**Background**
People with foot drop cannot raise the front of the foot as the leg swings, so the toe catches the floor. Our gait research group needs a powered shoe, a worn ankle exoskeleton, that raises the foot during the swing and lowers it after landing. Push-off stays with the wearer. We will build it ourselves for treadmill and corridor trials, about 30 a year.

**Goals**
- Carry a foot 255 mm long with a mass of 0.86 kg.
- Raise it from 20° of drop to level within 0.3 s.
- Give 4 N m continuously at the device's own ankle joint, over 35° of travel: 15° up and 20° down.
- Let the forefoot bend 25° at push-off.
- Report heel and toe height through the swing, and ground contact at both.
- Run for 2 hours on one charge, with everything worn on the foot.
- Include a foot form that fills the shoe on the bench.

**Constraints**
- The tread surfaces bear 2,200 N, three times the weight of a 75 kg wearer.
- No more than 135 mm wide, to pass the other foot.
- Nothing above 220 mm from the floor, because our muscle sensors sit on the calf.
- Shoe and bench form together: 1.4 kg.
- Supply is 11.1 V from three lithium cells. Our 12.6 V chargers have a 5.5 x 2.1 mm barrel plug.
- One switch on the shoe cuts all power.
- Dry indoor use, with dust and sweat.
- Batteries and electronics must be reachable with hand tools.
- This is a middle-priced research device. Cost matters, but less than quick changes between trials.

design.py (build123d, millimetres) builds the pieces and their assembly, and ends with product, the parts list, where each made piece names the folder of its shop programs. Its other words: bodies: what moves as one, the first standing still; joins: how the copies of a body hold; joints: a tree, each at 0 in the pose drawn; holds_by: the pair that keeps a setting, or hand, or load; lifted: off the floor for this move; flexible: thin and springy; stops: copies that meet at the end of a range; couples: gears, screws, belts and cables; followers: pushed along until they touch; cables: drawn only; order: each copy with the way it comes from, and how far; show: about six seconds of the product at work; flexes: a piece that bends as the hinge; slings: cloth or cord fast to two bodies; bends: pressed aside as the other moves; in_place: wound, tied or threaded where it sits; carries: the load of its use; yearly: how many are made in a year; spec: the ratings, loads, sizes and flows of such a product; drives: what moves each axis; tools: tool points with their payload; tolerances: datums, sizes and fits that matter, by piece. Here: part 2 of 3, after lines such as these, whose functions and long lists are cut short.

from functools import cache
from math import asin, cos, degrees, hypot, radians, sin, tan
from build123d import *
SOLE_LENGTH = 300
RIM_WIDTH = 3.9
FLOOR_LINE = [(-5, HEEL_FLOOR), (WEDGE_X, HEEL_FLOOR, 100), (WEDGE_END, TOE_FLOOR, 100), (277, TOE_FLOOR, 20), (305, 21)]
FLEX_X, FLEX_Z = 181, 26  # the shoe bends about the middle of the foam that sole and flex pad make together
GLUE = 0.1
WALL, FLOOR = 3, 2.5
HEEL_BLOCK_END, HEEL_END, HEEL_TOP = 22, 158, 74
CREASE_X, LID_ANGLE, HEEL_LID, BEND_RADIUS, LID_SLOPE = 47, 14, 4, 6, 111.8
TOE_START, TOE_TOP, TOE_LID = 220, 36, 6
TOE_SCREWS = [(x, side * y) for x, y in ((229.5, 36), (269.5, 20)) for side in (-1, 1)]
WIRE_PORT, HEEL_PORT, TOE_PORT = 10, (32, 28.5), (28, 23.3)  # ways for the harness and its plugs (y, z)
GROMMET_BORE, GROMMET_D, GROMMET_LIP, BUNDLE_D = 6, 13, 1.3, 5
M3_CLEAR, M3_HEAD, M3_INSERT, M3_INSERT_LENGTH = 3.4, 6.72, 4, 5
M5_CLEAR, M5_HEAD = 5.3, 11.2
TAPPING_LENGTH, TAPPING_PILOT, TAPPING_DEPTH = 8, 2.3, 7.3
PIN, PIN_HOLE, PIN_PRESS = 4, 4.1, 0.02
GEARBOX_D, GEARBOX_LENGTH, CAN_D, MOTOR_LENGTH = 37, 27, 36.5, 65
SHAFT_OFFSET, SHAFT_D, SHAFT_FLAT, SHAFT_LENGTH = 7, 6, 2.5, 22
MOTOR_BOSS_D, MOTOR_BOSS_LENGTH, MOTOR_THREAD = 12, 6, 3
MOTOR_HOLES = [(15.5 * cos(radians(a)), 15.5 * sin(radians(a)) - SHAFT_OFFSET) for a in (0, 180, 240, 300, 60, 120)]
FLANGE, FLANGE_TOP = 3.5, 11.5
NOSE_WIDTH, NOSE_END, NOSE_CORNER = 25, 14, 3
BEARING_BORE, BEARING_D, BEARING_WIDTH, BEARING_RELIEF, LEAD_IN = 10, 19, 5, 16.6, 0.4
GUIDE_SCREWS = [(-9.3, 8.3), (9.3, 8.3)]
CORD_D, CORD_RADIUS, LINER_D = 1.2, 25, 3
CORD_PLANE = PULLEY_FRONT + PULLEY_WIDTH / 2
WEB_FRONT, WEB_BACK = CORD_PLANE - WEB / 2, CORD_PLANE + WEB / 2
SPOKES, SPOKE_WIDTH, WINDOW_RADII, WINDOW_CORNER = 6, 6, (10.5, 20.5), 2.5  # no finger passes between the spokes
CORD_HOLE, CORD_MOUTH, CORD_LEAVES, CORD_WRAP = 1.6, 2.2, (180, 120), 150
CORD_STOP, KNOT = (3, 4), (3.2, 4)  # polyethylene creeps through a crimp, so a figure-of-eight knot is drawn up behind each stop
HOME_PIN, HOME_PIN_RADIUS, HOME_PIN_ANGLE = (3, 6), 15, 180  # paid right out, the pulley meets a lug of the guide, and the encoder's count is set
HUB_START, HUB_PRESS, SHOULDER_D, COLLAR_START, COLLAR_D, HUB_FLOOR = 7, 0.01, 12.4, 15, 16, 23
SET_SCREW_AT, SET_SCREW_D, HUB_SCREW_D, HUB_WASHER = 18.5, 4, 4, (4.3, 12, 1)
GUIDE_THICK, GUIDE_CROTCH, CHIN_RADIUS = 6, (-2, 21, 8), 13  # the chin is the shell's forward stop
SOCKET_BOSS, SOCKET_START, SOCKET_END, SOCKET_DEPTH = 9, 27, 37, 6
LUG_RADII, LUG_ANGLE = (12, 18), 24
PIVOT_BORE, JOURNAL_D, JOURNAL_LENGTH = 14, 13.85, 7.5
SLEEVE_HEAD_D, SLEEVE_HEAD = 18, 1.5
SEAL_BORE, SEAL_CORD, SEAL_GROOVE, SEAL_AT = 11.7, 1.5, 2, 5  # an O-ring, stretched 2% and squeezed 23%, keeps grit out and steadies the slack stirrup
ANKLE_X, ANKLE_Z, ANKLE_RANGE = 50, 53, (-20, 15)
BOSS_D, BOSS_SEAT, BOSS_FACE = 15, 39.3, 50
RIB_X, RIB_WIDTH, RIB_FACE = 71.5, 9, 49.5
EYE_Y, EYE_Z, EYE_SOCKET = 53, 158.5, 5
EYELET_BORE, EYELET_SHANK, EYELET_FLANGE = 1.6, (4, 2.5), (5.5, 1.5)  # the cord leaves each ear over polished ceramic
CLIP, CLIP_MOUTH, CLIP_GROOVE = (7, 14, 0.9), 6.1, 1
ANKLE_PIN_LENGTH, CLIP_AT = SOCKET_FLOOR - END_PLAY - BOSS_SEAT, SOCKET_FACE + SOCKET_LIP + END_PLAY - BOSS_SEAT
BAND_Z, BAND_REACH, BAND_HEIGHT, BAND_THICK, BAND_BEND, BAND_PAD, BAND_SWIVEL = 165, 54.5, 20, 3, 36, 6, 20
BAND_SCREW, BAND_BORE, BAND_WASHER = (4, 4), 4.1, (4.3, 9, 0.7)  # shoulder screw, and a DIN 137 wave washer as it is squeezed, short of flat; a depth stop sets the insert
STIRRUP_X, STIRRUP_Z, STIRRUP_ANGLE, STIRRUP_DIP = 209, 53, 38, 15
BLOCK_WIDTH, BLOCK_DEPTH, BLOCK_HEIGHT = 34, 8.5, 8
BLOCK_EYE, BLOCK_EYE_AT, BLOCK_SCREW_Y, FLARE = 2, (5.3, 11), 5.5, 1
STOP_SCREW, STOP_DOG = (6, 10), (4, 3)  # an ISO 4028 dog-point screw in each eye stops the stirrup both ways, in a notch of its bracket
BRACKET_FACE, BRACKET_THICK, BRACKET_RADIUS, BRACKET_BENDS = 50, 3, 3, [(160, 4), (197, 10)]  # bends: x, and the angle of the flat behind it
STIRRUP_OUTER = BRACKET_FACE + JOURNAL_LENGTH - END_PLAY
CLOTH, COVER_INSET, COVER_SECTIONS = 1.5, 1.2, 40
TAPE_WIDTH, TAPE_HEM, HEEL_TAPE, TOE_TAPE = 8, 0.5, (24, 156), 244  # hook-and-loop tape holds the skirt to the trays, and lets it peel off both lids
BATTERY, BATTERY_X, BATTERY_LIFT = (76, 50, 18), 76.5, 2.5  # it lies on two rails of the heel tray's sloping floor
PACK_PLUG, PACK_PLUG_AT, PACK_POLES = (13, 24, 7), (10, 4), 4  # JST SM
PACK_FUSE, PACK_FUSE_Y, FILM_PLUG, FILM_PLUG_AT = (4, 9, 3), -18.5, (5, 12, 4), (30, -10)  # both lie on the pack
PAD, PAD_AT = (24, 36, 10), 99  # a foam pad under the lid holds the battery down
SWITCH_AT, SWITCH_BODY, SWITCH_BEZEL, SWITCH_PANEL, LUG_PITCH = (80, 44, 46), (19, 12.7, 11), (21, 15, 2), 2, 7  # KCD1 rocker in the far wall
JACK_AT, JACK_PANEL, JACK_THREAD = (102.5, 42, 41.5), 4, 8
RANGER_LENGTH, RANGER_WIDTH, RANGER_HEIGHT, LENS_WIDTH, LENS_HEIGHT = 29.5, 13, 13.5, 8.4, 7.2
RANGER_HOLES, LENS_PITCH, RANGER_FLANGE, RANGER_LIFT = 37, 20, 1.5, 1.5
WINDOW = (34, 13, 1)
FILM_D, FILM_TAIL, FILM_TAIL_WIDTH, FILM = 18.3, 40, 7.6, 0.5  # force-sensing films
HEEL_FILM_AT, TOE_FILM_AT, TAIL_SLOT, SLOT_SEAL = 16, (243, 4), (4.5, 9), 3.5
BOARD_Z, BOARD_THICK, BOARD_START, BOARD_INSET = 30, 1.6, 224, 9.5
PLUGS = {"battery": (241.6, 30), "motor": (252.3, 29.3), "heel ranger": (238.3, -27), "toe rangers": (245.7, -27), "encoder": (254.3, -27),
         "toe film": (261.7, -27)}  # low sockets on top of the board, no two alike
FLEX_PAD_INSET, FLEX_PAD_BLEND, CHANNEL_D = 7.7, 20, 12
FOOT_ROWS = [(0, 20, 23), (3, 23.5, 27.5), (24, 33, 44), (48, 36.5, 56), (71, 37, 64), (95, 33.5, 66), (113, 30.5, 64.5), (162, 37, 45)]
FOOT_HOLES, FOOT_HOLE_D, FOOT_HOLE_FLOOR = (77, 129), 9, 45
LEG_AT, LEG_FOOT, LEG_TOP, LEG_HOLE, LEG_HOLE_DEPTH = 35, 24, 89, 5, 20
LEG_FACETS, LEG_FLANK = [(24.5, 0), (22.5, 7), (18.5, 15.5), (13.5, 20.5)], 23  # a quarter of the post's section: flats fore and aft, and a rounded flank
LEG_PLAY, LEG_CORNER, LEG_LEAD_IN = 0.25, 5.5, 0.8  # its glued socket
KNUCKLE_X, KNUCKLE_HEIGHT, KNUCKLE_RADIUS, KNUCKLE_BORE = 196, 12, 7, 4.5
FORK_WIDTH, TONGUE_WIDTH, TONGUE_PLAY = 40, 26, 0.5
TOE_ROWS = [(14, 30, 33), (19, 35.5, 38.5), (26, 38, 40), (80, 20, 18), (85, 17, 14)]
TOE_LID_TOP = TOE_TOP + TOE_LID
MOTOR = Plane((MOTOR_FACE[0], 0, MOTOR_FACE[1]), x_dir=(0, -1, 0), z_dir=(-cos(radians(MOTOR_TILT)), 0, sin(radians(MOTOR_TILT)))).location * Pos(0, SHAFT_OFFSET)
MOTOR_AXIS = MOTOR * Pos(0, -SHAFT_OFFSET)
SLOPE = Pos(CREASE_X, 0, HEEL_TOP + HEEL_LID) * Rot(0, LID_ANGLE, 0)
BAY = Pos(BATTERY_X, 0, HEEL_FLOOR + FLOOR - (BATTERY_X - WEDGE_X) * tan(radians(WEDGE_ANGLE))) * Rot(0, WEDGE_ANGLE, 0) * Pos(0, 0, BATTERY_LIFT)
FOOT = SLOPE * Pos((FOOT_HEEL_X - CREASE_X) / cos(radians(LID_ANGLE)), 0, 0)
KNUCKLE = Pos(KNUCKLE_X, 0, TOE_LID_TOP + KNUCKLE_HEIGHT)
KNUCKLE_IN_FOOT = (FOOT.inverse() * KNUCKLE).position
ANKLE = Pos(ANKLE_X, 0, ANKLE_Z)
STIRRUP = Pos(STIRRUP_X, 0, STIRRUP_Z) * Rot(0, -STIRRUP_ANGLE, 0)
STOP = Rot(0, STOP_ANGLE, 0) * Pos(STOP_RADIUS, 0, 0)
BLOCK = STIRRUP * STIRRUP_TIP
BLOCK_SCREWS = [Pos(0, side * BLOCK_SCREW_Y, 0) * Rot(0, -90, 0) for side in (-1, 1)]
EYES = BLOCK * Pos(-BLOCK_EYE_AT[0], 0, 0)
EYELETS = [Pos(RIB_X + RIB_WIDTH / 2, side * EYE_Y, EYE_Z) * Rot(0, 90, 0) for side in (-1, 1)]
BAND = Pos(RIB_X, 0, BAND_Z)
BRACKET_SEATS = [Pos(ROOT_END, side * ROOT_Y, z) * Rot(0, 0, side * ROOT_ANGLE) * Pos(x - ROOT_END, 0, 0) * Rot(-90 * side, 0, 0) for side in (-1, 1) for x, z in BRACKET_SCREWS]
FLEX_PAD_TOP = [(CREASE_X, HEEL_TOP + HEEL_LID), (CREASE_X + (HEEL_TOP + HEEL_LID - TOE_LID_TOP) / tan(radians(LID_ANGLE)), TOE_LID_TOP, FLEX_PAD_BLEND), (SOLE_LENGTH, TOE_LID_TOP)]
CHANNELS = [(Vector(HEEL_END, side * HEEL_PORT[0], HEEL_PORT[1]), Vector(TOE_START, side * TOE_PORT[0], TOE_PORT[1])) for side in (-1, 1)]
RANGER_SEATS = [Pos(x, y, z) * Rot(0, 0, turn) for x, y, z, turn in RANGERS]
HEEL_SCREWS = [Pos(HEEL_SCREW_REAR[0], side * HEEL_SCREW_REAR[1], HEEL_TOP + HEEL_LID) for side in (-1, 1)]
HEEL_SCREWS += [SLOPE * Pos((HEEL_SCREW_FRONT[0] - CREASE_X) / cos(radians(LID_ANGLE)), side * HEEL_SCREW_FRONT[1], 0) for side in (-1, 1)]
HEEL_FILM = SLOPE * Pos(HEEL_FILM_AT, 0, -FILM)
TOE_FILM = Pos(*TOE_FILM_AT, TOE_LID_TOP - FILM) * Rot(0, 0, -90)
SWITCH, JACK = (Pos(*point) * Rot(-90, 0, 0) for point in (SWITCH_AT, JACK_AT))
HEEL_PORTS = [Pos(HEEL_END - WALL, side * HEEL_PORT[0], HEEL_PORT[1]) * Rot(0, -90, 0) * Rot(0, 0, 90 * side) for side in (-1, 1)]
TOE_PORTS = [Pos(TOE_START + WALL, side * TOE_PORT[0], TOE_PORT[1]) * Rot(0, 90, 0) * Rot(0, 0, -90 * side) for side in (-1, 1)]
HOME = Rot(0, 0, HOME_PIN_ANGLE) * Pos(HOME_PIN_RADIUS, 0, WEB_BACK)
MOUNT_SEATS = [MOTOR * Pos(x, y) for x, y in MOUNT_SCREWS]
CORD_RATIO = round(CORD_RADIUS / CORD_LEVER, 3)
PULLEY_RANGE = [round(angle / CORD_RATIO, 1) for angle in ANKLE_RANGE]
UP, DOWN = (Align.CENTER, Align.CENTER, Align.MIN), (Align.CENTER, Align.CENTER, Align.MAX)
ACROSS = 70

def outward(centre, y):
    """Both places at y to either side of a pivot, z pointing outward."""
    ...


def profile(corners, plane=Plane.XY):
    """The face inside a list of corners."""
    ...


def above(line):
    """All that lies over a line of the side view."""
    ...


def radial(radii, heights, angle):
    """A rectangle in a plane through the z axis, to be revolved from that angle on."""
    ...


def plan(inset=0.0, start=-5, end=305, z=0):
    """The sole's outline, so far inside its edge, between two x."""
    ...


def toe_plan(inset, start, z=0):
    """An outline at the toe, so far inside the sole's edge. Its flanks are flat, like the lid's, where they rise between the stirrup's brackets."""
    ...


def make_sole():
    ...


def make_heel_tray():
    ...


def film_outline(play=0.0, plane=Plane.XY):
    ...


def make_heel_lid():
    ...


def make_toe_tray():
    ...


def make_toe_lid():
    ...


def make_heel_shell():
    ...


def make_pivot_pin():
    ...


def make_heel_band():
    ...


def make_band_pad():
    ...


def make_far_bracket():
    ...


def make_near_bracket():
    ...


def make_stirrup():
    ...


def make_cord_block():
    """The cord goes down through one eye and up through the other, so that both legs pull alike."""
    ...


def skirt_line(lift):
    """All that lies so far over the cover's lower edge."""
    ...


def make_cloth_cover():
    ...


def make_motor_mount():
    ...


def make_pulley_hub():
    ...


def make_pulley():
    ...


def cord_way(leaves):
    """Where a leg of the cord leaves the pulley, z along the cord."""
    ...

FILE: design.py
def make_cord_guide():
    """A fork in front of the pulley: its foot shuts the bearing in, and each prong carries the socket of a liner"""
    half, lug = SOCKET_BOSS / 2, HOME_PIN_ANGLE + PULLEY_RANGE[0] - degrees(asin(HOME_PIN[0] / 2 / HOME_PIN_RADIUS))
    far, near = ([tuple((cord_way(leaves) * Pos(x, 0, z)).position)[:2] for x, z in ((half, SOCKET_START), (half, SOCKET_END), (-half, SOCKET_END))] for leaves in CORD_LEAVES)
    with BuildPart() as guide:
        with BuildSketch(Plane.XY.offset(NOSE_END)):
            Circle(CHIN_RADIUS)
            add(profile([(-CHIN_RADIUS, 0), (-CHIN_RADIUS, FLANGE_TOP, 10), *far, GUIDE_CROTCH, *near, (CHIN_RADIUS, FLANGE_TOP, 20), (CHIN_RADIUS, 0)]))
        extrude(amount=GUIDE_THICK)
        with Locations(*(cord_way(leaves) * Pos(0, 0, SOCKET_START) for leaves in CORD_LEAVES)):
            Box(SOCKET_BOSS, CORD_PLANE - NOSE_END, SOCKET_END - SOCKET_START, align=(Align.CENTER, Align.MAX, Align.MIN))
            Cylinder(half, SOCKET_END - SOCKET_START, align=UP)
        revolve(radial(LUG_RADII, (NOSE_END, WEB_FRONT - 0.6), lug - LUG_ANGLE), Axis.Z, LUG_ANGLE)
        Hole(COLLAR_D / 2 + 0.6)
        with Locations(*GUIDE_SCREWS):
            Hole(M3_CLEAR / 2)
        with Locations(*(cord_way(leaves) * Pos(0, 0, SOCKET_END) for leaves in CORD_LEAVES)):
            CounterBoreHole(CORD_HOLE / 2 + 0.2, LINER_D / 2 + 0.1, SOCKET_DEPTH, SOCKET_END - SOCKET_START)
    return guide.part


def make_pivot_sleeve():
    top = JOURNAL_LENGTH + SLEEVE_HEAD
    with BuildPart() as sleeve:
        Cylinder(JOURNAL_D / 2, JOURNAL_LENGTH, align=UP)
        with Locations((0, 0, JOURNAL_LENGTH)):
            Cylinder(SLEEVE_HEAD_D / 2, SLEEVE_HEAD, align=UP)
        rims = sleeve.edges().filter_by(GeomType.CIRCLE).group_by(Axis.Z)
        chamfer(rims[0] + rims[-1], 0.4)
        with BuildSketch(Plane.XZ), Locations((SEAL_BORE / 2, SEAL_AT)):
            Rectangle(2, SEAL_GROOVE, align=(Align.MIN, Align.CENTER))
        revolve(axis=Axis.Z, mode=Mode.SUBTRACT)
        with Locations((0, 0, top)):
            CounterSinkHole(M5_CLEAR / 2, M5_HEAD / 2, top + 1, 90)
    return sleeve.part


def make_sensor_window():
    with BuildPart() as window:
        with BuildSketch():
            RectangleRounded(*WINDOW[:2], 1)
        extrude(amount=WINDOW[2])
    return window.part


def make_hold_down_pad():
    with BuildPart() as pad:
        with BuildSketch():
            RectangleRounded(*PAD[:2], 3)
        extrude(amount=PAD[2])
    return pad.part


def make_flex_pad():
    with BuildPart() as pad:
        extrude(plan(FLEX_PAD_INSET, HEEL_END + GLUE, TOE_START), HEEL_TOP)
        extrude(above([(x, z + GLUE, *r) for x, z, *r in FLOOR_LINE]), ACROSS, both=True, mode=Mode.INTERSECT)
        extrude(above(FLEX_PAD_TOP), ACROSS, both=True, mode=Mode.SUBTRACT)
        # two channels, open below, take the harness from grommet to grommet
        for start, end in CHANNELS:
            with BuildSketch(Plane((start + end) / 2, x_dir=Vector(0, 0, 1).cross(end - start), z_dir=end - start)), Locations((0, -15)):
                SlotCenterToCenter(30, CHANNEL_D, rotation=90)
            extrude(amount=ACROSS, both=True, mode=Mode.SUBTRACT)
    return pad.part


def make_control_board():
    with BuildPart() as board:
        extrude(toe_plan(BOARD_INSET, BOARD_START), BOARD_THICK)
        with Locations(*TOE_SCREWS):
            Hole(1.6)
    return board.part


def arch(x, half, height):
    """A section of the test foot: half an ellipse on a flat sole."""
    with BuildSketch(Plane.YZ.offset(x)) as section:
        with BuildLine():
            crown = Spline([(half * cos(radians(a)), height * sin(radians(a))) for a in range(0, 181, 15)], tangents=[(0, 1), (0, -1)])
            Line(crown @ 1, crown @ 0)
        make_face()
    return section.sketch


def knuckle_side(x, z, root):
    """A lug in the side view, from its root to the round end about the hinge."""
    with BuildSketch(Plane.XZ) as lug:
        with Locations((x, z)):
            Circle(KNUCKLE_RADIUS)
        with Locations(((x + root) / 2, z)):
            Rectangle(abs(x - root), 2 * KNUCKLE_RADIUS)
    return lug.sketch


def foot_form():
    with BuildPart() as form:
        for rows in (FOOT_ROWS[:2], FOOT_ROWS[1:-1], FOOT_ROWS[-2:]):
            loft([arch(*row) for row in rows])
    return form.part


def leg_section():
    """The ankle post from above."""
    front = [*((x, -y) for x, y in reversed(LEG_FACETS[1:])), *LEG_FACETS]
    with BuildSketch() as section:
        with BuildLine():
            for side in (-1, 1):
                flats = Polyline([(side * x, side * y) for x, y in front])
                ThreePointArc(flats @ 1, (0, side * LEG_FLANK), -(flats @ 0))
        make_face()
    return section.sketch


def leg_socket():
    with BuildSketch() as socket:
        add(leg_section())
        offset(amount=LEG_PLAY, kind=Kind.INTERSECTION)
        fillet(socket.vertices(), LEG_CORNER)
    return socket.sketch


def make_test_foot():
    front = FOOT_ROWS[-1][0]
    with BuildPart() as foot:
        add(foot_form())
        extrude(knuckle_side(KNUCKLE_IN_FOOT.X, KNUCKLE_IN_FOOT.Z, front - 1), FORK_WIDTH / 2, both=True)
        with Locations((front, 0, KNUCKLE_IN_FOOT.Z)):
            Box(30, TONGUE_WIDTH + 2 * TONGUE_PLAY, 30, align=(Align.MIN, Align.CENTER, Align.CENTER), mode=Mode.SUBTRACT)
        with Locations(Pos(KNUCKLE_IN_FOOT) * Rot(90, 0, 0)):
            Hole(PIN_HOLE / 2)
        extrude(Pos(LEG_AT, 0, LEG_FOOT) * leg_socket(), LEG_TOP, mode=Mode.SUBTRACT)
        with Locations(*((x, 0, FOOT_HOLE_FLOOR) for x in FOOT_HOLES)):
            Cylinder(FOOT_HOLE_D / 2, 40, align=UP, mode=Mode.SUBTRACT)
    return foot.part


def make_test_toe():
    with BuildPart() as toe:
        loft([arch(*row) for row in TOE_ROWS[:3]])
        loft([arch(*row) for row in TOE_ROWS[2:]], ruled=True)
        extrude(knuckle_side(0, KNUCKLE_HEIGHT, TOE_ROWS[0][0] + 1), TONGUE_WIDTH / 2, both=True)
        with Locations(Pos(0, 0, KNUCKLE_HEIGHT) * Rot(90, 0, 0)):
            Hole(KNUCKLE_BORE / 2)
    return toe.part


def make_ankle_post():
    with BuildPart() as post:
        extrude(leg_section(), LEG_TOP - LEG_FOOT)
        chamfer(post.faces().sort_by(Axis.Z)[0].edges(), LEG_LEAD_IN)
        with Locations((0, 0, LEG_TOP - LEG_FOOT)):
            Hole(LEG_HOLE / 2, LEG_HOLE_DEPTH)
    return post.part


# Bought parts


def make_gearmotor():
    with BuildPart() as motor:
        with Locations((0, -SHAFT_OFFSET)):
            Cylinder(GEARBOX_D / 2, GEARBOX_LENGTH, align=DOWN)
            chamfer(motor.edges().filter_by(GeomType.CIRCLE), 0.4)
            with Locations((0, 0, -GEARBOX_LENGTH)):
                Cylinder(CAN_D / 2, MOTOR_LENGTH - GEARBOX_LENGTH, align=DOWN)
        fillet(motor.edges().sort_by(Axis.Z)[0], 1.5)
        Cylinder(MOTOR_BOSS_D / 2 - 0.02, MOTOR_BOSS_LENGTH, align=UP)
        Hole(SHAFT_D / 2 + 0.02, 12)
        with Locations(*MOTOR_HOLES):
            Hole(1.5, MOTOR_THREAD)
    return motor.part


def make_gearmotor_shaft():
    with BuildPart() as shaft:
        with Locations((0, 0, -11.9)):
            Cylinder(SHAFT_D / 2 - 0.005, SHAFT_LENGTH + 11.9, align=UP)
        with Locations((0, SHAFT_FLAT, MOTOR_BOSS_LENGTH + 2)):
            Box(SHAFT_D, 2, SHAFT_LENGTH, align=(Align.CENTER, Align.MIN, Align.MIN), mode=Mode.SUBTRACT)
    return shaft.part


def make_battery():
    with BuildPart() as battery:
        Box(*BATTERY, align=(Align.MIN, Align.CENTER, Align.MIN))
        fillet(battery.edges(), 2)
        with Locations(Pos(6.5, -BATTERY[1] / 2, BATTERY[2] / 2 + 1) * Rot(90, 0, 0)):
            Cylinder(3.5, 1.5, align=UP)
    return battery.part


def make_distance_sensor():
    with BuildPart() as ranger:
        Box(RANGER_LENGTH, LENS_WIDTH, LENS_HEIGHT, align=UP)
        with Locations((0, 0, LENS_HEIGHT)):
            Box(RANGER_LENGTH, RANGER_WIDTH, RANGER_HEIGHT - LENS_HEIGHT, align=UP)
        with BuildSketch(Plane.XY.offset(LENS_HEIGHT)):
            SlotCenterToCenter(RANGER_HOLES, 7.5)
            with GridLocations(RANGER_HOLES, 0, 2, 1):
                Circle(1.6, mode=Mode.SUBTRACT)
        extrude(amount=RANGER_FLANGE)
        with Locations((0, RANGER_WIDTH / 2, RANGER_HEIGHT)):
            Box(10, 5.9, 5, align=(Align.CENTER, Align.MIN, Align.MAX))
        with GridLocations(LENS_PITCH, 0, 2, 1):
            Hole(3, 0.6)
    return ranger.part


def make_force_sensor():
    with BuildPart() as film:
        extrude(film_outline(), FILM)
    return film.part


def make_turned(corners):
    with BuildPart() as part:
        revolve(profile(corners, Plane.XZ), Axis.Z)
    return part.part


def make_ring(bore, outside, length, z=0):
    return make_turned([(bore / 2, z), (outside / 2, z), (outside / 2, z + length), (bore / 2, z + length)])


def make_screw(d, length, head, key):
    """head: corners (r, z) from the shank to the top face."""
    top = head[-1][1]
    with BuildPart() as screw:
        add(make_turned([(0, -length), (0.4 * d, -length), (d / 2, 0.1 * d - length), *head, (0, top)]))
        with BuildSketch(Plane.XY.offset(top)):
            RegularPolygon(key / 2, 6, major_radius=False)
        extrude(amount=-0.4 * d, mode=Mode.SUBTRACT)
    return screw.part


def make_countersunk_screw(d, length):
    return make_screw(d, length, [(d / 2, -0.62 * d), (1.12 * d, 0)], {3: 2, 5: 3}[d])


def make_tapping_screw():
    return make_screw(2.9, TAPPING_LENGTH, [(1.45, 0), (2.75, 0), (2.75, 1.4), (1.8, 2.4)], 1.6)


def make_stop_switch():
    with BuildPart() as switch:
        Box(*SWITCH_BODY, align=DOWN)
        Box(*SWITCH_BEZEL, align=UP)
        extrude(profile([(-8.3, 2), (8.3, 2), (8.3, 5.1), (0, 3.1, 10), (-8.3, 3.1)], Plane.XZ), 5, both=True)
        with Locations((0, 0, -SWITCH_BODY[2])), GridLocations(LUG_PITCH, 0, 2, 1):
            Box(0.8, 4.8, 6.1, align=DOWN)
    return switch.part


def make_housing(size):
    with BuildPart() as housing:
        Box(*size, align=UP)
        fillet(housing.edges().filter_by(Axis.Y), 1)
    return housing.part


def make_grommet():
    bore, neck, rim = GROMMET_BORE / 2, WIRE_PORT / 2, GROMMET_D / 2
    return make_turned([(bore, GROMMET_LIP, 0.6), (rim, GROMMET_LIP, 1), (rim, 0), (neck, 0), (neck, -WALL), (rim, -WALL), (rim, -WALL - GROMMET_LIP, 1), (bore, -WALL - GROMMET_LIP, 0.6)])


def make_cable_tie():
    with BuildPart() as tie:
        Cylinder(BUNDLE_D / 2 + 1.1, 2.5, align=UP)
        with Locations((BUNDLE_D / 2 + 2.2, 0)):
            Box(3.6, 4.4, 3.5, align=UP)
        Hole(BUNDLE_D / 2)
    return tie.part


def make_tape(start, end, side=0):
    """Both halves of the fastener as they lie closed between a tray and the cover, on one side or all round."""
    with BuildPart() as tape:
        extrude(plan(COVER_INSET, start, end), 100)
        extrude(plan(RIM_WIDTH), 100, mode=Mode.SUBTRACT)
        extrude(skirt_line(TAPE_HEM), ACROSS, both=True, mode=Mode.INTERSECT)
        extrude(skirt_line(TAPE_HEM + TAPE_WIDTH), ACROSS, both=True, mode=Mode.SUBTRACT)
        if side:
            split(bisect_by=Plane.ZX, keep=Keep.TOP if side > 0 else Keep.BOTTOM)
    return tape.part


def make_clip():
    groove, outside, thick = CLIP
    with BuildPart() as clip:
        Cylinder(outside / 2, thick, align=UP)
        Hole(groove / 2)
        Box(outside, CLIP_MOUTH, thick, align=(Align.MIN, Align.CENTER, Align.MIN), mode=Mode.SUBTRACT)
    return clip.part


def make_stop_screw():
    (d, length), (dog, dog_length) = STOP_SCREW, STOP_DOG
    with BuildPart() as screw:
        add(make_screw(d, length - dog_length, [(d / 2, 0)], 3))
        with Locations((0, 0, -length)):
            Cylinder(dog / 2, dog_length, align=UP)
    return screw.part


def make_band_screw():
    d, shoulder = BAND_SCREW
    return make_screw(3, M3_INSERT_LENGTH, [(1.5, 0), (d / 2, 0), (d / 2, shoulder), (3.5, shoulder), (3.5, shoulder + 2.5)], 2)


def make_eyelet():
    bore, (shank, length), (flange, thick) = EYELET_BORE / 2, EYELET_SHANK, EYELET_FLANGE
    return make_turned([(bore, -length, 0.3), (shank / 2, -length), (shank / 2, 0), (flange / 2, 0), (flange / 2, thick, 0.4), (bore, thick, 1.4)])


def make_slot_seal():
    with BuildPart() as seal:
        with BuildSketch():
            RectangleRounded(TAIL_SLOT[0] - 0.04, TAIL_SLOT[1] - 0.04, 1.6)
            Circle(0.55, mode=Mode.SUBTRACT)
        extrude(amount=FILM, both=True)
        extrude(seal.faces().sort_by(Axis.Z)[0], SLOT_SEAL - FILM)
        extrude(Pos(0.5 - FILM_TAIL, 0) * film_outline(), FILM, mode=Mode.SUBTRACT)
    return seal.part


def make_charging_jack():
    return make_turned([(0, -13), (3.25, -13), (3.25, -8), (JACK_THREAD / 2, -8), (JACK_THREAD / 2, 0), (5, 0), (5, 2), (2.85, 2), (2.85, -7), (1, -7), (1, 1), (0, 1)])


def make_panel_nut():
    with BuildPart() as nut:
        with BuildSketch():
            RegularPolygon(6.5, 6, major_radius=False)
            Circle(JACK_THREAD / 2, mode=Mode.SUBTRACT)
        extrude(amount=4)
    return nut.part


def make_pivot_seal():
    with BuildPart() as seal:
        Torus((SEAL_BORE + SEAL_CORD) / 2, SEAL_CORD / 2)
    return seal.part


def make_pin(d, length):
    r, end = d / 2, d / 10
    return make_turned([(0, 0), (r - end, 0), (r, end), (r, length - end), (r - end, length), (0, length)])


PIVOTS = outward(STIRRUP, BRACKET_FACE)
BAND_SEATS = [place * Rot(180, 0, 0) for place in outward(BAND, RIB_FACE - BAND_THICK - BAND_WASHER[2] + BAND_SCREW[1])]
CORD_ENDS = [MOTOR * Rot(0, 0, leaves + CORD_WRAP) * Pos(WINDOW_RADII[1], 0, CORD_PLANE) * Rot(0, -90, 0) for leaves in CORD_LEAVES]
PLUG, FUSE, FILM_LINK = (BAY * Pos(x, y, BATTERY[2]) for x, y in (PACK_PLUG_AT, (PACK_PLUG_AT[0] - PACK_POLES, PACK_FUSE_Y), FILM_PLUG_AT))
TAILS = [place * Pos(FILM_TAIL - 0.5, 0, 0) for place in (HEEL_FILM, TOE_FILM)]

if __name__ == "__main__":
    ranger, window, film, sleeve = make_distance_sensor(), make_sensor_window(), make_force_sensor(), make_pivot_sleeve()
    lid_screw, side_screw, motor_screw, board_screw = (make_countersunk_screw(3, length) for length in (10, 8, 6, 16))
    stirrup_screw, stop_screw, band_screw, band_washer = make_countersunk_screw(5, 12), make_stop_screw(), make_band_screw(), make_ring(*BAND_WASHER)
    eyelet, pivot_pin, clip, slot_seal = make_eyelet(), make_pivot_pin(), make_clip(), make_slot_seal()
    button_screw, tapping_screw = make_screw(3, 12, [(1.5, 0), (2.85, 0), (2.85, 0.4), (1.3, 1.65)], 2), make_tapping_screw()
    hub_screw = make_screw(HUB_SCREW_D, 6, [(2, 0), (3.8, 0), (3.8, 0.4), (1.6, 2.2)], 2.5)
    insert = make_ring(3, M3_INSERT, M3_INSERT_LENGTH, -M3_INSERT_LENGTH)
    seal, grommet, tie, cord_stop = make_pivot_seal(), make_grommet(), make_cable_tie(), make_ring(CORD_D + 0.1, *CORD_STOP, 0.06)
    bearing = MOTOR * Pos(0, 0, NOSE_END - BEARING_WIDTH)
    assembly = Compound(children=[
        Location() * make_sole(),  # Sole-1
        Location() * make_heel_tray(),  # Heel tray-1
        Location() * make_heel_lid(),  # Heel lid-1
        Location() * make_toe_tray(),  # Toe tray-1
        Location() * make_toe_lid(),  # Toe lid-1
        Location() * make_cloth_cover(),  # Cloth cover-1
        Location() * make_tape(*HEEL_TAPE, -1),  # Near tape-1
        Location() * make_tape(*HEEL_TAPE, 1),  # Far tape-1
        Location() * make_tape(TOE_TAPE, SOLE_LENGTH),  # Toe tape-1
        Location() * make_heel_shell(),  # Heel shell-1

        *[place * eyelet for place in EYELETS],  # Eyelet
        *[place * pivot_pin for place in outward(ANKLE, BOSS_SEAT)],  # Pivot pin
        *[place * clip for place in outward(ANKLE * Rot(0, 90, 0), BOSS_SEAT + CLIP_AT)],  # Pivot clip
        BAND * make_heel_band(),  # Heel band-1
        BAND * make_band_pad(),  # Band pad-1
        *[seat * insert for seat in BAND_SEATS],  # Band insert
        *[seat * Pos(0, 0, BAND_SCREW[1] - BAND_WASHER[2]) * band_washer for seat in BAND_SEATS],  # Band washer
        *[seat * band_screw for seat in BAND_SEATS],  # Band screw, thread lock
        Location() * make_near_bracket(),  # Near bracket-1
        Location() * make_far_bracket(),  # Far bracket-1
        *[seat * side_screw for seat in BRACKET_SEATS],  # Side screw, thread lock
        *[seat * Pos(0, 0, -BRACKET_THICK) * insert for seat in BRACKET_SEATS],  # Side insert
        STIRRUP * make_stirrup(),  # Stirrup-1
        BLOCK * make_cord_block(),  # Cord block-1
        *[BLOCK * place * Pos(0, 0, BLOCK_DEPTH) * button_screw for place in BLOCK_SCREWS],  # Block screw, thread lock
        *[place * stop_screw for place in outward(STIRRUP * STOP, STIRRUP_OUTER)],  # Stop screw, thread lock
        Location() * make_flex_pad(),  # Flex pad-1
        MOTOR * make_gearmotor(),  # Gearmotor-1
        MOTOR * make_gearmotor_shaft(),  # Gearmotor shaft-1
        MOTOR * make_motor_mount(),  # Motor mount-1
        *[MOTOR * Pos(x, y, FLANGE) * motor_screw for x, y in MOTOR_HOLES[:4]],  # Motor screw, thread lock
        *[seat * insert for seat in MOUNT_SEATS],  # Mount insert
        *[seat * Pos(0, 0, FLANGE) * side_screw for seat in MOUNT_SEATS],  # Mount screw, thread lock
        bearing * make_ring(13.4, BEARING_D, BEARING_WIDTH),  # Bearing outer ring-1
        bearing * make_ring(BEARING_BORE, 12.9, BEARING_WIDTH),  # Bearing inner ring-1
        MOTOR * make_pulley_hub(),  # Pulley hub-1
        MOTOR * make_pulley(),  # Pulley-1
        MOTOR * HOME * Pos(0, 0, -HOME_PIN[1]) * make_pin(*HOME_PIN),  # Home pin-1
        MOTOR * Pos(0, 0, WEB_BACK) * make_ring(*HUB_WASHER),  # Hub washer-1
        MOTOR * Pos(0, 0, WEB_BACK + HUB_WASHER[2]) * hub_screw,  # Hub screw, thread lock-1
        MOTOR * Pos(0, SHAFT_FLAT + 5, SET_SCREW_AT) * Rot(-90, 0, 0) * make_screw(SET_SCREW_D, 5, [(SET_SCREW_D / 2, 0)], 2),  # Set screw, thread lock-1
        *[place * cord_stop for place in CORD_ENDS],  # Cord stop
        MOTOR * make_cord_guide(),  # Cord guide-1
        *[MOTOR * Pos(x, y, NOSE_END + GUIDE_THICK) * button_screw for x, y in GUIDE_SCREWS],  # Guide screw, thread lock
        *[place * sleeve for place in PIVOTS],  # Pivot sleeve
        *[place * Pos(0, 0, SEAL_AT) * seal for place in PIVOTS],  # Pivot seal
        *[place * Pos(0, 0, JOURNAL_LENGTH + SLEEVE_HEAD) * stirrup_screw for place in PIVOTS],  # Stirrup screw, thread lock
        *[place * lid_screw for place in HEEL_SCREWS],  # Lid screw, thread lock
        *[Pos(x, y, TOE_LID_TOP) * board_screw for x, y in TOE_SCREWS],  # Board screw, thread lock
        *[place * Pos(0, 0, -HEEL_LID) * insert for place in HEEL_SCREWS],  # Lid insert
        *[Pos(x, y, BOARD_Z) * insert for x, y in TOE_SCREWS],  # Lid insert
        BAY * make_battery(),  # Battery-1
        PLUG * make_housing(PACK_PLUG),  # Battery plug-1
        FUSE * make_housing(PACK_FUSE),  # Pack fuse-1
        FILM_LINK * make_housing(FILM_PLUG),  # Film plug-1
        SLOPE * Pos(PAD_AT, 0, -HEEL_LID - PAD[2]) * make_hold_down_pad(),  # Hold-down pad-1
        SWITCH * make_stop_switch(),  # Stop switch-1
        JACK * make_charging_jack(),  # Charging jack-1
        JACK * Pos(0, 0, -JACK_PANEL - 4) * make_panel_nut(),  # Panel nut, thread lock-1
        *[port * grommet for port in HEEL_PORTS + TOE_PORTS],  # Grommet
        *[port * Pos(0, 0, GROMMET_LIP) * tie for port in HEEL_PORTS + TOE_PORTS],  # Cable tie
        Pos(0, 0, BOARD_Z) * make_control_board(),  # Control board-1
        *[seat * Pos(0, 0, RANGER_LIFT) * ranger for seat in RANGER_SEATS],  # Distance sensor
        *[seat * Pos(0, 0, GLUE) * window for seat in RANGER_SEATS],  # Sensor window
        *[seat * Pos(side * RANGER_HOLES / 2, 0, RANGER_LIFT + LENS_HEIGHT + RANGER_FLANGE) * tapping_screw for seat in RANGER_SEATS for side in (-1, 1)],  # Tapping screw
        *[place * film for place in (HEEL_FILM, TOE_FILM)],  # Force sensor
        *[place * slot_seal for place in TAILS],  # Slot seal
        FOOT * make_test_foot(),  # Test foot-1
        FOOT * Pos(LEG_AT, 0, LEG_FOOT) * make_ankle_post(),  # Ankle post-1
        Pos(KNUCKLE_X, 0, TOE_LID_TOP) * make_test_toe(),  # Test toe-1
        KNUCKLE * Rot(90, 0, 0) * Pos(0, 0, -FORK_WIDTH / 2) * make_pin(PIN, FORK_WIDTH),  # Knuckle pin-1
    ])


def at(place, x=0, y=0, z=0):
    return [round(v, 3) for v in (place * Pos(x, y, z)).position]


def way(place, x=0, y=0, z=1):
    return [round(v, 5) for v in (place * Pos(x, y, z)).position - place.position]


def copies(name, *numbers):
    return [f"{name}-{n}" for n in numbers]


def put(names, direction, travel=30):
    return {"put": names, "from": direction, "travel": travel}


def from_both_sides(name, first):
    return [put(copies(name, first + i), [0, side, 0]) for i, side in enumerate((-1, 1))]


def pivots():
    """Both sleeves of the stirrup, each with its seal, then their screws."""
    steps = []
    for n, side in ((1, -1), (2, 1)):
        steps += [{"group": f"sleeve {n}", "steps": [{"put": [f"Pivot sleeve-{n}"]}, put([f"Pivot seal-{n}"], [0, -side, 0])]}, put([f"@sleeve {n}"], [0, side, 0])]
    return steps + from_both_sides("Stirrup screw, thread lock", 1)


def from_within(name, travel=15):
    return [put(copies(name, 1 + i), [0, side, 0], travel) for i, side in enumerate((1, -1))]


def side_by_side(name, first, seats):
    """The copies on four seats, two from each side."""
    return [put(copies(name, first + i, first + i + 1), way(seats[i])) for i in (0, 2)]


def cable(d, colour, *points):
    return {"d": d, "finish": f"{colour} plastic", "through": [list(point) for point in points]}


X, Y, Z, BACK, NEAR, BELOW = [1, 0, 0], [0, 1, 0], [0, 0, 1], [-1, 0, 0], [0, -1, 0], [0, 0, -1]


def liner(leaves, side):
    """From the socket of the cord guide into the ear's rib, in a bow that is long enough for the shell's forward swing."""
    start = MOTOR * cord_way(leaves)
    return [("heel", at(start, z=SOCKET_END - SOCKET_DEPTH + 0.5), way(start)), ("heel", at(start, z=SOCKET_END + 2), way(start)),
            ("shell", [-14, side * 38, 143], [0.3, side * 0.1, 0.9]), ("shell", [14, side * 45, 164], [1, side * 0.25, 0.05]),
            *(("shell", [x, side * EYE_Y, EYE_Z], X) for x in (RIB_X - 15, RIB_X - RIB_WIDTH / 2 + EYE_SOCKET - 0.5))]


def cord(leaves, side):
    """From its stop in the pulley, round the groove, through the liner and down through the block at the stirrup's tip."""
    stop, start = CORD_ENDS[CORD_LEAVES.index(leaves)], MOTOR * cord_way(leaves)
    wound = [MOTOR * cord_way(leaves + angle) for angle in range(CORD_WRAP - 12, 0, -28)]
    ear, eye = [RIB_X + RIB_WIDTH / 2 + EYELET_FLANGE[1], side * EYE_Y, EYE_Z], at(EYES, -3, side * BLOCK_EYE_AT[1], BLOCK_HEIGHT / 2 + 3)
    span, down = list((Vector(eye) - Vector(ear)).normalized()), way(EYES, z=-1)
    return [*(("pulley", at(stop, z=z), way(stop, z=-1)) for z in (4, -0.5)), *(("pulley", at(place), way(place)) for place in wound), ("heel", at(start), way(start)),
            *liner(leaves, side), ("shell", ear, span), ("stirrup", eye, span), *(("stirrup", at(EYES, 0, side * BLOCK_EYE_AT[1], z), down) for z in (0, 1 - BLOCK_HEIGHT / 2)),
            ("stirrup", at(EYES, -2, side * 5, -BLOCK_HEIGHT / 2 - 2), [0, -side, 0]), ("stirrup", at(EYES, -2, 0, -BLOCK_HEIGHT / 2 - 2), [0, -side, 0])]


def knot(stop):
    """The cord's end, behind its stop."""
    return [("pulley", at(stop, z=CORD_STOP[1] + z), way(stop)) for z in (0.1, KNOT[1])]


def socket(plug, dx):
    """From under the board up between its edge and the wall, and over its top into a socket."""
    x, y = PLUGS[plug][0] + dx, PLUGS[plug][1]
    side, r, top = (1 if y > 0 else -1), 4.5, BOARD_Z + BOARD_THICK
    gap, inward = side * (toe_plan(BOARD_INSET, x).bounding_box().max.Y + 1.7), [0, -side, 0]
    return [("toe", [x, gap - side * r, top + 2.5 - 2 * r], [0, side, 0]), ("toe", [x, gap, top + 2.5 - r], Z), ("toe", [x, gap - side * r, top + 2.5], inward), ("toe", [x, y, top + 0.8], inward)]


def to_board(plug, dy, dz, dx):
    """Out of the heel tray, through a channel of the flex pad, which bending only shortens, and through the toe tray to a socket."""
    start, end = (point + Vector(0, dy, dz) for point in CHANNELS[PLUGS[plug][1] > 0])
    return [*(("heel", at(Pos(start), x), X) for x in (-10, 2)), *(("toe", at(Pos(end), x), X) for x in (-2, WALL + 5)), *socket(plug, dx)]


def mouth(place, size, side, dx=0):
    """One end of an in-line plug or fuse, along its lead."""
    return "heel", at(place, dx, side * size[1] / 2, size[2] / 2), Y


def pack_lead(pole, end):
    """From the pack's outlet onto its top."""
    x, y, outlet = at(BAY, 6.5 + 2.2 * pole, -BATTERY[1] / 2 - 1.5, BATTERY[2] / 2 + 1)
    to, _, z = end[1]
    return [("heel", [x, y, outlet], NEAR), ("heel", [(x + to) / 2, y - 6, (outlet + z) / 2], Z), ("heel", [to, y, z], Y), end]


def ranger_lead(n):
    """Out of the side-entry socket of a toe ranger."""
    return "toe", at(RANGER_SEATS[n], 0, RANGER_WIDTH / 2 + 5.9, RANGER_LIFT + RANGER_HEIGHT - 2.5), X


def lug(side, edge):
    return "heel", at(SWITCH, side * LUG_PITCH / 2, edge * 2.4, -SWITCH_BODY[2] - 3), BELOW


TOE_FLEX = 30
AXIAL, MOTOR_UP, LID_UP = way(MOTOR), way(MOTOR, 0, 1, 0), way(SLOPE)
GEARMOTOR = "geared DC motor 37 x 65, 12 V, 150:1, 67 rpm, 1.5 N m, with 3.3 V Hall encoder and suppression capacitors"
PRINTED = {"material": "PA12", "finish": "#77828e plastic"}
STAINLESS = {"material": "stainless steel 304", "finish": "stainless steel"}
TAPE = {"bought": "hook-and-loop tape 8 wide, hook half self-adhesive, loop half to sew on", "material": "fabric", "finish": "#262626 fabric"}
RIGID_FOAM = {"material": "foam", "finish": "#d9c9a3 foam"}  # polyurethane, 0.2 g/cm3: in cherry, shoe and form would be too heavy

product = {
    "name": "Powered foot-drop shoe, a worn ankle exoskeleton",
    "yearly": 30,
    "pieces": {
        "Sole": {"folder": "sole", "material": "foam", "finish": "#b8b8b8 foam"},
        "Heel tray": {"folder": "heel_tray", **PRINTED},
        "Heel lid": {"folder": "heel_lid", "material": "aluminium 5052-H32", "finish": "#919da9 anodised aluminium"},
        "Toe tray": {"folder": "toe_tray", **PRINTED},
        "Toe lid": {"folder": "toe_lid", "material": "PA12", "finish": "#919da9 plastic"},  # nylon, as the antenna lies under it
        "Cloth cover": {"folder": "cloth_cover", "material": "fabric", "finish": "#262626 fabric"},
        "Heel shell": {"folder": "heel_shell", **PRINTED},
        "Heel band": {"folder": "heel_band", "material": "aluminium 5052-H32", "finish": "#77828e anodised aluminium"},
        "Band pad": {"folder": "band_pad", "material": "foam", "finish": "#77828e foam"},
        "Near bracket": {"folder": "near_bracket", **STAINLESS},
        "Far bracket": {"folder": "far_bracket", **STAINLESS},
        "Stirrup": {"folder": "stirrup", "material": "aluminium 5052-H32", "finish": "#a6a6a6 anodised aluminium"},
        "Cord block": {"folder": "cord_block", "material": "PA12", "finish": "#a6a6a6 plastic"},
        "Flex pad": {"folder": "flex_pad", "material": "foam", "finish": "#b8b8b8 foam"},
        "Motor mount": {"folder": "motor_mount", "material": "aluminium 6061-T6", "finish": "aluminium"},
        "Pulley": {"folder": "pulley", "material": "aluminium 6061-T6", "finish": "#6b7580 anodised aluminium"},
        "Cord guide": {"folder": "cord_guide", **PRINTED},
        "Pivot sleeve": {"folder": "pivot_sleeve", "material": "aluminium 6061-T6", "finish": "#3a3d40 anodised aluminium"},
        "Pivot pin": {"folder": "pivot_pin", "material": "aluminium 6061-T6", "finish": "#3a3d40 anodised aluminium"},
        "Pulley hub": {"folder": "pulley_hub", "material": "aluminium 7075-T6", "finish": "aluminium"},
        "Hold-down pad": {"folder": "hold_down_pad", "material": "foam", "finish": "#303030 foam"},
        "Sensor window": {"folder": "sensor_window", "material": "acrylic", "finish": "clear"},
        "Control board": {"folder": "control_board", "material": "FR4", "finish": "green"},
        "Test foot": {"folder": "test_foot", **RIGID_FOAM},
        "Test toe": {"folder": "test_toe", **RIGID_FOAM},
        "Ankle post": {"folder": "ankle_post", **RIGID_FOAM},
        "Gearmotor": {"bought": GEARMOTOR, "material": "steel", "finish": "#4a4a4a paint", "grams": 192,
                      "threads": [{"male": False, "d": 3, "pitch": 0.5, "from": [x, y, 0], "to": [x, y, -MOTOR_THREAD]} for x, y in MOTOR_HOLES]},
        "Gearmotor shaft": {"bought": GEARMOTOR, "material": "steel", "finish": "steel", "grams": 8},
        "Bearing outer ring": {"bought": "BEARING 6800"},
        "Bearing inner ring": {"bought": "BEARING 6800"},
        "Battery": {"bought": "lithium-ion battery 3S 11.1 V 1.3 Ah with protection board and thermistor", "finish": "#09359c plastic", "grams": 120},
        "Battery plug": {"bought": "keyed in-line plug pair JST SM, 4 poles, 3 A", "material": "PA6", "finish": "black plastic", "grams": 2},
        "Pack fuse": {"bought": "in-line fuse 4 A, sleeved", "material": "PA6", "finish": "black plastic", "grams": 0.3},
        "Film plug": {"bought": "keyed in-line plug pair, 2 poles, 1.25 pitch", "material": "PA6", "finish": "white plastic", "grams": 0.2},
        "Slot seal": {"bought": "polyurethane sealant", "material": "TPU", "finish": "#303030 rubber", "grams": 0.2},
        "Stop switch": {"bought": "SWITCH rocker"},
        "Charging jack": {"bought": "JACK 5.5x2.1"},
        "Panel nut, thread lock": {"bought": "ISO4035 M8x1"},
        "Grommet": {"bought": "split grommet, 6 bore, for a 10 hole in a 3 wall", "material": "rubber", "finish": "black rubber", "grams": 0.4},
        "Cable tie": {"bought": "cable tie 2.5 x 100", "material": "PA6", "finish": "black plastic", "grams": 0.1, "flexible": True},
        "Near tape": {**TAPE, "grams": 1},
        "Far tape": {**TAPE, "grams": 1},
        "Toe tape": {**TAPE, "grams": 1},
        "Eyelet": {"bought": "flanged ceramic thread-guide eyelet, 1.6 bore, 4 shank, polished", "material": "ceramic", "finish": "white ceramic", "grams": 0.2},
        "Distance sensor": {"bought": "infrared distance sensor, analogue, 15 to 150 mm, 5 V 12 mA", "finish": "black plastic", "grams": 3.5},
        "Force sensor": {"bought": "force-sensing resistor film FSR 402, 3.3 V", "finish": "#303030 plastic", "grams": 0.3},
        "Cord stop": {"bought": "crimp stop sleeve for 1.2 mm cord", "material": "aluminium", "finish": "aluminium", "grams": 0.1},
        "Motor screw, thread lock": {"bought": "ISO10642 M3x6"},
        "Set screw, thread lock": {"bought": "ISO4026 M4x5"},
        "Guide screw, thread lock": {"bought": "ISO7380 M3x12"},
        "Block screw, thread lock": {"bought": "ISO7380 M3x12"},
        "Mount screw, thread lock": {"bought": "ISO10642 M3x8"},
        "Mount insert": {"bought": "INSERT M3x5"},
        "Hub screw, thread lock": {"bought": "ISO7380 M4x6"},
        "Hub washer": {"bought": "large washer ISO 7093, 4.3 x 12 x 1", "material": "stainless steel 304", "finish": "stainless steel", "grams": 0.8},
        "Stirrup screw, thread lock": {"bought": "ISO10642 M5x12"},  # tightened to 2 N m, which its 3 mm of thread bear
        "Pivot seal": {"bought": "ORING 11.5x1.5"},
        "Pivot clip": {"bought": "DIN6799 7"},
        "Band screw, thread lock": {"bought": "shoulder screw 4 x 4, M3", "material": "stainless steel 304", "finish": "stainless steel", "grams": 1.4,
                                    "threads": [{"male": True, "d": 3, "pitch": 0.5, "from": [0, 0, 0], "to": [0, 0, -M3_INSERT_LENGTH]}]},
        "Band washer": {"bought": "wave spring washer DIN 137 B, 4.3 x 9 x 0.5, free height 1", "material": "spring steel", "finish": "blackened steel", "grams": 0.2},
        "Band insert": {"bought": "INSERT M3x5"},
        "Board screw, thread lock": {"bought": "ISO10642 M3x16"},
        "Lid screw, thread lock": {"bought": "ISO10642 M3x10"},
        "Lid insert": {"bought": "INSERT M3x5"},
        "Side screw, thread lock": {"bought": "ISO10642 M3x8"},
        "Side insert": {"bought": "INSERT M3x5"},
        "Stop screw, thread lock": {"bought": "dog-point set screw ISO 4028, M6 x 10", "material": "steel", "finish": "blackened steel", "grams": 1.6,
                                    "threads": [{"male": True, "d": STOP_SCREW[0], "pitch": 1, "from": [0, 0, 0], "to": [0, 0, STOP_DOG[1] - STOP_SCREW[1]]}]},
        "Home pin": {"bought": "ISO2338 3x6"},
        "Tapping screw": {"bought": "TAPPING 2.9x8"},
        "Knuckle pin": {"bought": "ISO2338 4x40"},
    },
    "bodies": {
        "heel": ["Sole-1", "Heel tray-1"],
        "toe": ["Toe tray-1", "Toe lid-1", "Toe tape-1", "Control board-1", "Force sensor-2", "Slot seal-2", "Test toe-1", *copies("Distance sensor", 2, 3), *copies("Sensor window", 2, 3),
                *copies("Tapping screw", 3, 4, 5, 6), *copies("Board screw, thread lock", 1, 2, 3, 4), *copies("Lid insert", 5, 6, 7, 8), *copies("Grommet", 3, 4), *copies("Cable tie", 3, 4)],
        "pulley": ["Gearmotor shaft-1", "Pulley hub-1", "Pulley-1", "Hub washer-1", "Hub screw, thread lock-1", "Home pin-1", "Bearing inner ring-1", "Set screw, thread lock-1",
                   *copies("Cord stop", 1, 2)],
        "shell": ["Heel shell-1", *(copy for name in ("Eyelet", "Band insert", "Band washer", "Band screw, thread lock") for copy in copies(name, 1, 2))],
        "band": ["Heel band-1", "Band pad-1"],
        "stirrup": ["Stirrup-1", "Cord block-1", *copies("Block screw, thread lock", 1, 2), *copies("Stop screw, thread lock", 1, 2)],
        "test foot": ["Test foot-1", "Ankle post-1", "Knuckle pin-1"],
    },
    "joins": [
        # Polyurethane shoe cement
        *([copy, "Sole-1", "glue"] for copy in ("Heel tray-1", "Toe tray-1", "Flex pad-1")), ["Flex pad-1", "Heel tray-1", "glue"],
        # The hook half of each tape sticks to its tray, and the loop half is sewn into the cover
        *(join for tape, tray in (("Near tape-1", "Heel tray-1"), ("Far tape-1", "Heel tray-1"), ("Toe tape-1", "Toe tray-1"))
          for join in ([tape, tray, "glue"], ["Cloth cover-1", tape, "sew"])),
        # The brackets are bedded in epoxy, so that their recesses bear the cord's moment
        *([copy, "Heel tray-1", "glue"] for copy in ("Near bracket-1", "Far bracket-1")),
        # The inserts are knurled and melted in
        *([copy, "Heel tray-1", "press"] for copy in (*copies("Lid insert", 1, 2, 3, 4), *copies("Side insert", 1, 2, 3, 4), *copies("Mount insert", 1, 2))),
        *([copy, "Toe tray-1", "press"] for copy in copies("Lid insert", 5, 6, 7, 8)), *([copy, "Heel shell-1", "press"] for copy in copies("Band insert", 1, 2)),
        ["Sensor window-1", "Heel tray-1", "glue"], ["Sensor window-2", "Toe tray-1", "glue"], ["Sensor window-3", "Toe tray-1", "glue"],
        *([f"{name}-{n}", lid, "glue"] for name in ("Force sensor", "Slot seal") for n, lid in ((1, "Heel lid-1"), (2, "Toe lid-1"))),
        ["Hold-down pad-1", "Heel lid-1", "glue"], ["Pack fuse-1", "Battery-1", "glue"], ["Stop switch-1", "Heel tray-1", "snap"],
        *([copy, "Heel shell-1", "glue"] for copy in copies("Eyelet", 1, 2)), ["Band pad-1", "Heel band-1", "glue"],
        ["Home pin-1", "Pulley-1", "press"], ["Bearing inner ring-1", "Pulley hub-1", "press"],
        ["Ankle post-1", "Test foot-1", "glue"], ["Knuckle pin-1", "Test foot-1", "glue"], ["Test toe-1", "Toe lid-1", "rests"],
    ],
    "joints": [
        {"name": "toe flex", "type": "hinge", "on": "heel", "moves": "toe", "at": [FLEX_X, 0, FLEX_Z], "axis": NEAR, "range": [0, TOE_FLEX], "flexes": "Sole-1"},
        {"name": "pulley", "type": "hinge", "on": "heel", "moves": "pulley", "at": at(MOTOR), "axis": AXIAL, "range": PULLEY_RANGE, "lifted": True},
        {"name": "ankle", "type": "hinge", "on": "heel", "moves": "shell", "at": at(ANKLE), "axis": Y, "range": list(ANKLE_RANGE), "lifted": True},
        {"name": "band", "type": "hinge", "on": "shell", "moves": "band", "at": at(BAND), "axis": Y, "range": [-BAND_SWIVEL, BAND_SWIVEL], "holds_by": ["Band washer-1", "Heel band-1"]},
        # The cord holds the stirrup on its upper stop. A knock on its tip pushes it down to the lower one, still 98 over the floor.
        {"name": "stirrup", "type": "hinge", "on": "heel", "moves": "stirrup", "at": at(STIRRUP), "axis": NEAR, "range": [-STIRRUP_DIP, 0], "holds_by": ["Pivot seal-1", "Stirrup-1"]},
        # The test toe lies in the toe box. As the shoe bends, the foot turns on its knuckle and slides up the heel lid, into room left behind its heel.
        {"name": "test toe", "type": "hinge", "on": "toe", "moves": "test foot", "at": at(KNUCKLE), "axis": Y, "range": [0, 35]},
    ],
    "stops": [
        {"joint": "ankle", "at": ANKLE_RANGE[0], "between": ["Heel shell-1", "Sole-1"]},
        {"joint": "ankle", "at": ANKLE_RANGE[1], "between": ["Heel shell-1", "Cord guide-1"]},
        {"joint": "pulley", "at": PULLEY_RANGE[0], "between": ["Home pin-1", "Cord guide-1"]},
        *({"joint": "band", "at": angle, "between": ["Heel band-1", "Heel shell-1"]} for angle in (-BAND_SWIVEL, BAND_SWIVEL)),
        *({"joint": "stirrup", "at": angle, "between": ["Stop screw, thread lock-1", "Near bracket-1"]} for angle in (-STIRRUP_DIP, 0)),
    ],
    # A cord only pulls: the leg and the shell's own weight take the shell back, and the motor keeps a light pull on the cord meanwhile.
    "couples": [{"follows": "ankle", "drive": "pulley", "ratio": CORD_RATIO, "cable": True}],
    "slings": [["Cloth cover-1", "heel", "toe"]],
    "bends": [["Flex pad-1", copy] for copy in ("Toe tray-1", "Toe lid-1")],
    "followers": [{"joint": "test toe", "between": ["Test foot-1", "Heel lid-1"], "toward": -1}],
    # On 11.1 V the gearmotor runs free at 370 degrees a second and would stall at 4.4 N m; it gives 1.5 N m at 1.9 A, and 2.5 at the bridge's limit of 3 A.
    "drives": [{"joint": "pulley", "by": ["Gearmotor-1", "Gearmotor shaft-1"], "rated": 1.5, "peak": 2.5, "speed": 245}],
    "tools": [{"on": "Heel lid-1", "at": at(SLOPE, 60), "payload_kg": 0.86}],
    "carries": [{"on": ["Heel lid-1", "Toe lid-1"], "newtons": 2200}],
    "tolerances": {
        "Motor mount": {"general": "ISO 2768-mK", "datums": [[0, -20, 0], [MOTOR_BOSS_D / 2, 0, FLANGE]],
                        "features": [{"at": [BEARING_D / 2, 0, NOSE_END - BEARING_WIDTH / 2], "size": "JS7", "position": 0.04, "ra": 0.8}]},
        "Pulley hub": {"general": "ISO 2768-mK", "datums": [[(BEARING_BORE + SHOULDER_D) / 4, 0, NOSE_END], [SHAFT_D / 2, 0, NOSE_END]],
                       "features": [{"at": [(BEARING_BORE + HUB_PRESS) / 2, 0, NOSE_END - BEARING_WIDTH / 2], "size": "h6", "position": 0.04, "ra": 0.8}]},
    },
    # Rails: 11.1 V from the pack through its 4 A fuse and plug, the stop switch, socket J1, the 3 A fuse and a guard MOSFET to the H-bridge (1.9 A rated, held under 3 A);
    # 5 V, 0.6 A from the step-down converter to the rangers and the regulator; 3.3 V, 0.4 A to controller, gyro, encoder and force films.
    # Motor: bridge of four 12 A MOSFETs, J2, red and blue leads. Encoder: J5, grey cable. Rangers: J3 (heel) and J4 (both at the toe), analogue inputs, white cables.
    # Force films: J5 (heel) and J6 (toe), analogue inputs, yellow cables. The stop switch cuts the whole supply. The jack feeds the pack's protection board.
    # The cord is braided polyethylene, in liners of coiled steel with a PTFE core
    "cables": [
        *(cable(CORD_D, "#e8e8e0", *cord(leaves, side)) for leaves, side in zip(CORD_LEAVES, (1, -1))),
        *(cable(LINER_D, "#303030", *liner(leaves, side)) for leaves, side in zip(CORD_LEAVES, (1, -1))),
        cable(1.5, "red", *pack_lead(-1, mouth(FUSE, PACK_FUSE, -1))), cable(1.5, "red", mouth(FUSE, PACK_FUSE, 1), mouth(PLUG, PACK_PLUG, -1, -PACK_POLES)),
        *(cable(d, "black", *pack_lead(pole, mouth(PLUG, PACK_PLUG, -1, pole * PACK_POLES))) for pole, d in ((0, 1.5), (1, 1.8))),
        cable(1.5, "red", mouth(PLUG, PACK_PLUG, 1, -PACK_POLES), ("heel", [84, 25, 54], Y), lug(1, -1)),
        cable(1.5, "red", lug(-1, 1), ("heel", [84, 30.5, 37], [1, 0.1, -0.2]), ("heel", [107, 32, 33.3], [1, 0, -0.15]), *to_board("battery", 1.2, 1.2, -1)),
        cable(1.5, "black", mouth(PLUG, PACK_PLUG, 1), ("heel", [89.5, 23, 51.8], [0.2, 1, 0]), ("heel", [92, 28, 43.5], BELOW), ("heel", [101, 29, 34], [1, 0, -0.15]),
              *to_board("battery", -1.2, 1.2, 1)),
        cable(1.8, "black", mouth(PLUG, PACK_PLUG, 1, PACK_POLES), ("heel", [96, 24.5, 52], [0.6, 1, -0.1]), ("heel", [JACK_AT[0], 31, JACK_AT[2] + 3.2], BELOW)),
        *(cable(1.5, colour, ("heel", at(MOTOR_AXIS, -CAN_D / 2, -1, along - MOTOR_LENGTH), Y), ("heel", [76, 32 + dy, 36], [1, 0, -0.3]), ("heel", [106, 32 + dy, 30], [1, 0, -0.14]),
                *to_board("motor", dy, -1.2, dx)) for colour, along, dy, dx in (("red", 7, -1.2, 1.5), ("blue", 9.5, 1.2, -1.5))),
        cable(1.5, "grey", ("heel", at(MOTOR_AXIS, CAN_D / 2 - 1.5, 7, 7 - MOTOR_LENGTH), [0, -1, 0.2]), ("heel", [75, -31, 44], [1, -0.2, -0.6]), ("heel", [100, -32, 31.5], [1, 0, -0.15]),
              *to_board("encoder", -1.2, -1, -0.6)),
        # the wall leaves the heel ranger no room for a plug: its lead is soldered to the back of its socket's pins
        cable(1.5, "white", ("heel", at(RANGER_SEATS[0], 0, 9, RANGER_LIFT + RANGER_HEIGHT), Z), ("heel", [57, -35, 52], X), ("heel", [80, -35.5, 41], [1, 0, -0.6]),
              ("heel", [104, -33.5, 34], [1, 0, -0.15]), *to_board("heel ranger", 0, 1.5, 0)),
        # each film's lead has a loop, so that it is plugged in with its lid held aside
        cable(1, "yellow", ("heel", at(TAILS[0]), way(SLOPE, z=-1)), ("heel", at(TAILS[0], 0, 0, -SLOT_SEAL), way(SLOPE, z=-1)), ("heel", [99, 5, 54], Y), ("heel", [100.5, 15, 52], Y),
              ("heel", [105.5, 20, 50.5], X), ("heel", [109.5, 15, 49], NEAR), (*mouth(FILM_LINK, FILM_PLUG, 1)[:2], NEAR)),
        cable(1, "yellow", (*mouth(FILM_LINK, FILM_PLUG, -1)[:2], NEAR), ("heel", [109, -23, 48.3], NEAR), ("heel", [112, -29, 40], [0.5, -0.1, -1]),
              ("heel", [128, -30, 29.5], [1, 0, -0.15]), *to_board("encoder", 1.2, -1, 2.4)),
        cable(1, "yellow", ("toe", at(TAILS[1]), BELOW), ("toe", at(TAILS[1], 0, 0, -SLOT_SEAL), BELOW), ("toe", [240, -35.5, 35], BACK), ("toe", [234.5, -29, 35], Y),
              ("toe", [243, -22.5, 35], X), ("toe", [253, -26, 35], [1, -0.6, 0]), ("toe", [258.7, -33, 35.3], X), ("toe", [PLUGS["toe film"][0], -30, 33.3], [0, 1, -0.4]),
              ("toe", [*PLUGS["toe film"], BOARD_Z + BOARD_THICK + 0.5], Y)),
        cable(1.5, "white", ranger_lead(1), ("toe", [248.6, -5.5, 26.5], NEAR), ("toe", [248.6, -19, 26.5], NEAR), *socket("toe rangers", -1)),
        cable(1.5, "white", ranger_lead(2), ("toe", [274.5, -5, 26], NEAR), ("toe", [269, -12, 26], BACK), ("toe", [263, -19, 26], NEAR),
              ("toe", [256, -26, 26], BACK), *socket("toe rangers", 1)),
        *(cable(KNOT[0], "#e8e8e0", *knot(stop)) for stop in CORD_ENDS),
    ],
    "order": [
        {"put": ["Sole-1"]},
        {"group": "heel unit", "steps": [
            {"put": ["Heel tray-1"]}, put(copies("Lid insert", 1, 2), Z), put(copies("Lid insert", 3, 4), LID_UP), put(copies("Mount insert", 1, 2), AXIAL),
            *side_by_side("Side insert", 1, BRACKET_SEATS), put(["Near bracket-1"], NEAR), put(["Far bracket-1"], Y), *side_by_side("Side screw, thread lock", 1, BRACKET_SEATS),
            put(["Sensor window-1"], BELOW), put(["Distance sensor-1"], Z, 45), put(copies("Tapping screw", 1, 2), Z, 45), put(["Stop switch-1", "Charging jack-1"], Y),
            {"put": ["Panel nut, thread lock-1"], "path": [[0, -10, 0], [0, 0, 40]]}]},
        put(["@heel unit"], Z, 40),
        {"group": "toe unit", "steps": [
            {"put": ["Toe tray-1"]}, put(copies("Lid insert", 5, 6, 7, 8), Z), put(copies("Sensor window", 2, 3), BELOW),
            put(copies("Distance sensor", 2, 3), Z, 55), put(copies("Tapping screw", 3, 4, 5, 6), Z, 55)]},
        put(["@toe unit"], Z, 65),
        {"group": "drive", "steps": [{"put": ["Gearmotor-1", "Gearmotor shaft-1"]}, put(["Motor mount-1"], AXIAL), put(copies("Motor screw, thread lock", 1, 2, 3, 4), AXIAL)]},
        put(["@drive"], MOTOR_UP, 60), put(copies("Mount screw, thread lock", 1, 2), AXIAL),

        {"group": "spindle", "steps": [{"put": ["Pulley hub-1"]}, put(["Bearing outer ring-1", "Bearing inner ring-1"], way(MOTOR, z=-1))]},
        put(["@spindle"], AXIAL), put(["Set screw, thread lock-1"], MOTOR_UP),
        {"group": "shell", "steps": [{"put": ["Heel shell-1"]}, put(copies("Eyelet", 1, 2), X), *from_within("Band insert")]},
        put(["@shell"], BACK, 120), *({"put": [f"Pivot pin-{n}"], "path": [[0, side * 18.2, 0], [0, 0, 40]]} for n, side in ((1, 1), (2, -1))), put(copies("Pivot clip", 1, 2), Z),
        put(["Battery-1"], way(BAY), 50), put(["Battery plug-1", "Pack fuse-1", "Film plug-1"], way(BAY)),
        put(copies("Grommet", 1, 2), X, 15), put(copies("Grommet", 3, 4), BACK, 15), {"put": copies("Cable tie", 1, 2, 3, 4), "in_place": "tied"},
        put(["Flex pad-1"], Z, 60),
        put(["Control board-1"], Z, 45),  # then the leads are plugged in from above
        {"group": "padded lid", "steps": [{"put": ["Heel lid-1"]}, put(["Hold-down pad-1"], way(SLOPE, z=-1)), put(["Force sensor-1"], LID_UP),
                                          {"put": ["Slot seal-1"], "in_place": "poured"}]},
        put(["@padded lid"], Z, 140), put(copies("Lid screw, thread lock", 1, 2), Z), put(copies("Lid screw, thread lock", 3, 4), LID_UP),
        {"group": "sensing lid", "steps": [{"put": ["Toe lid-1"]}, put(["Force sensor-2"], Z), {"put": ["Slot seal-2"], "in_place": "poured"}]},
        put(["@sensing lid"], Z, 40), put(copies("Board screw, thread lock", 1, 2, 3, 4), Z, 40),
        {"group": "fixture", "steps": [{"put": ["Test foot-1"]}, put(["Ankle post-1"], LID_UP, 50), put(["Test toe-1"], X), put(["Knuckle pin-1"], NEAR, 60)]},
        put(["@fixture"], Z, 140),
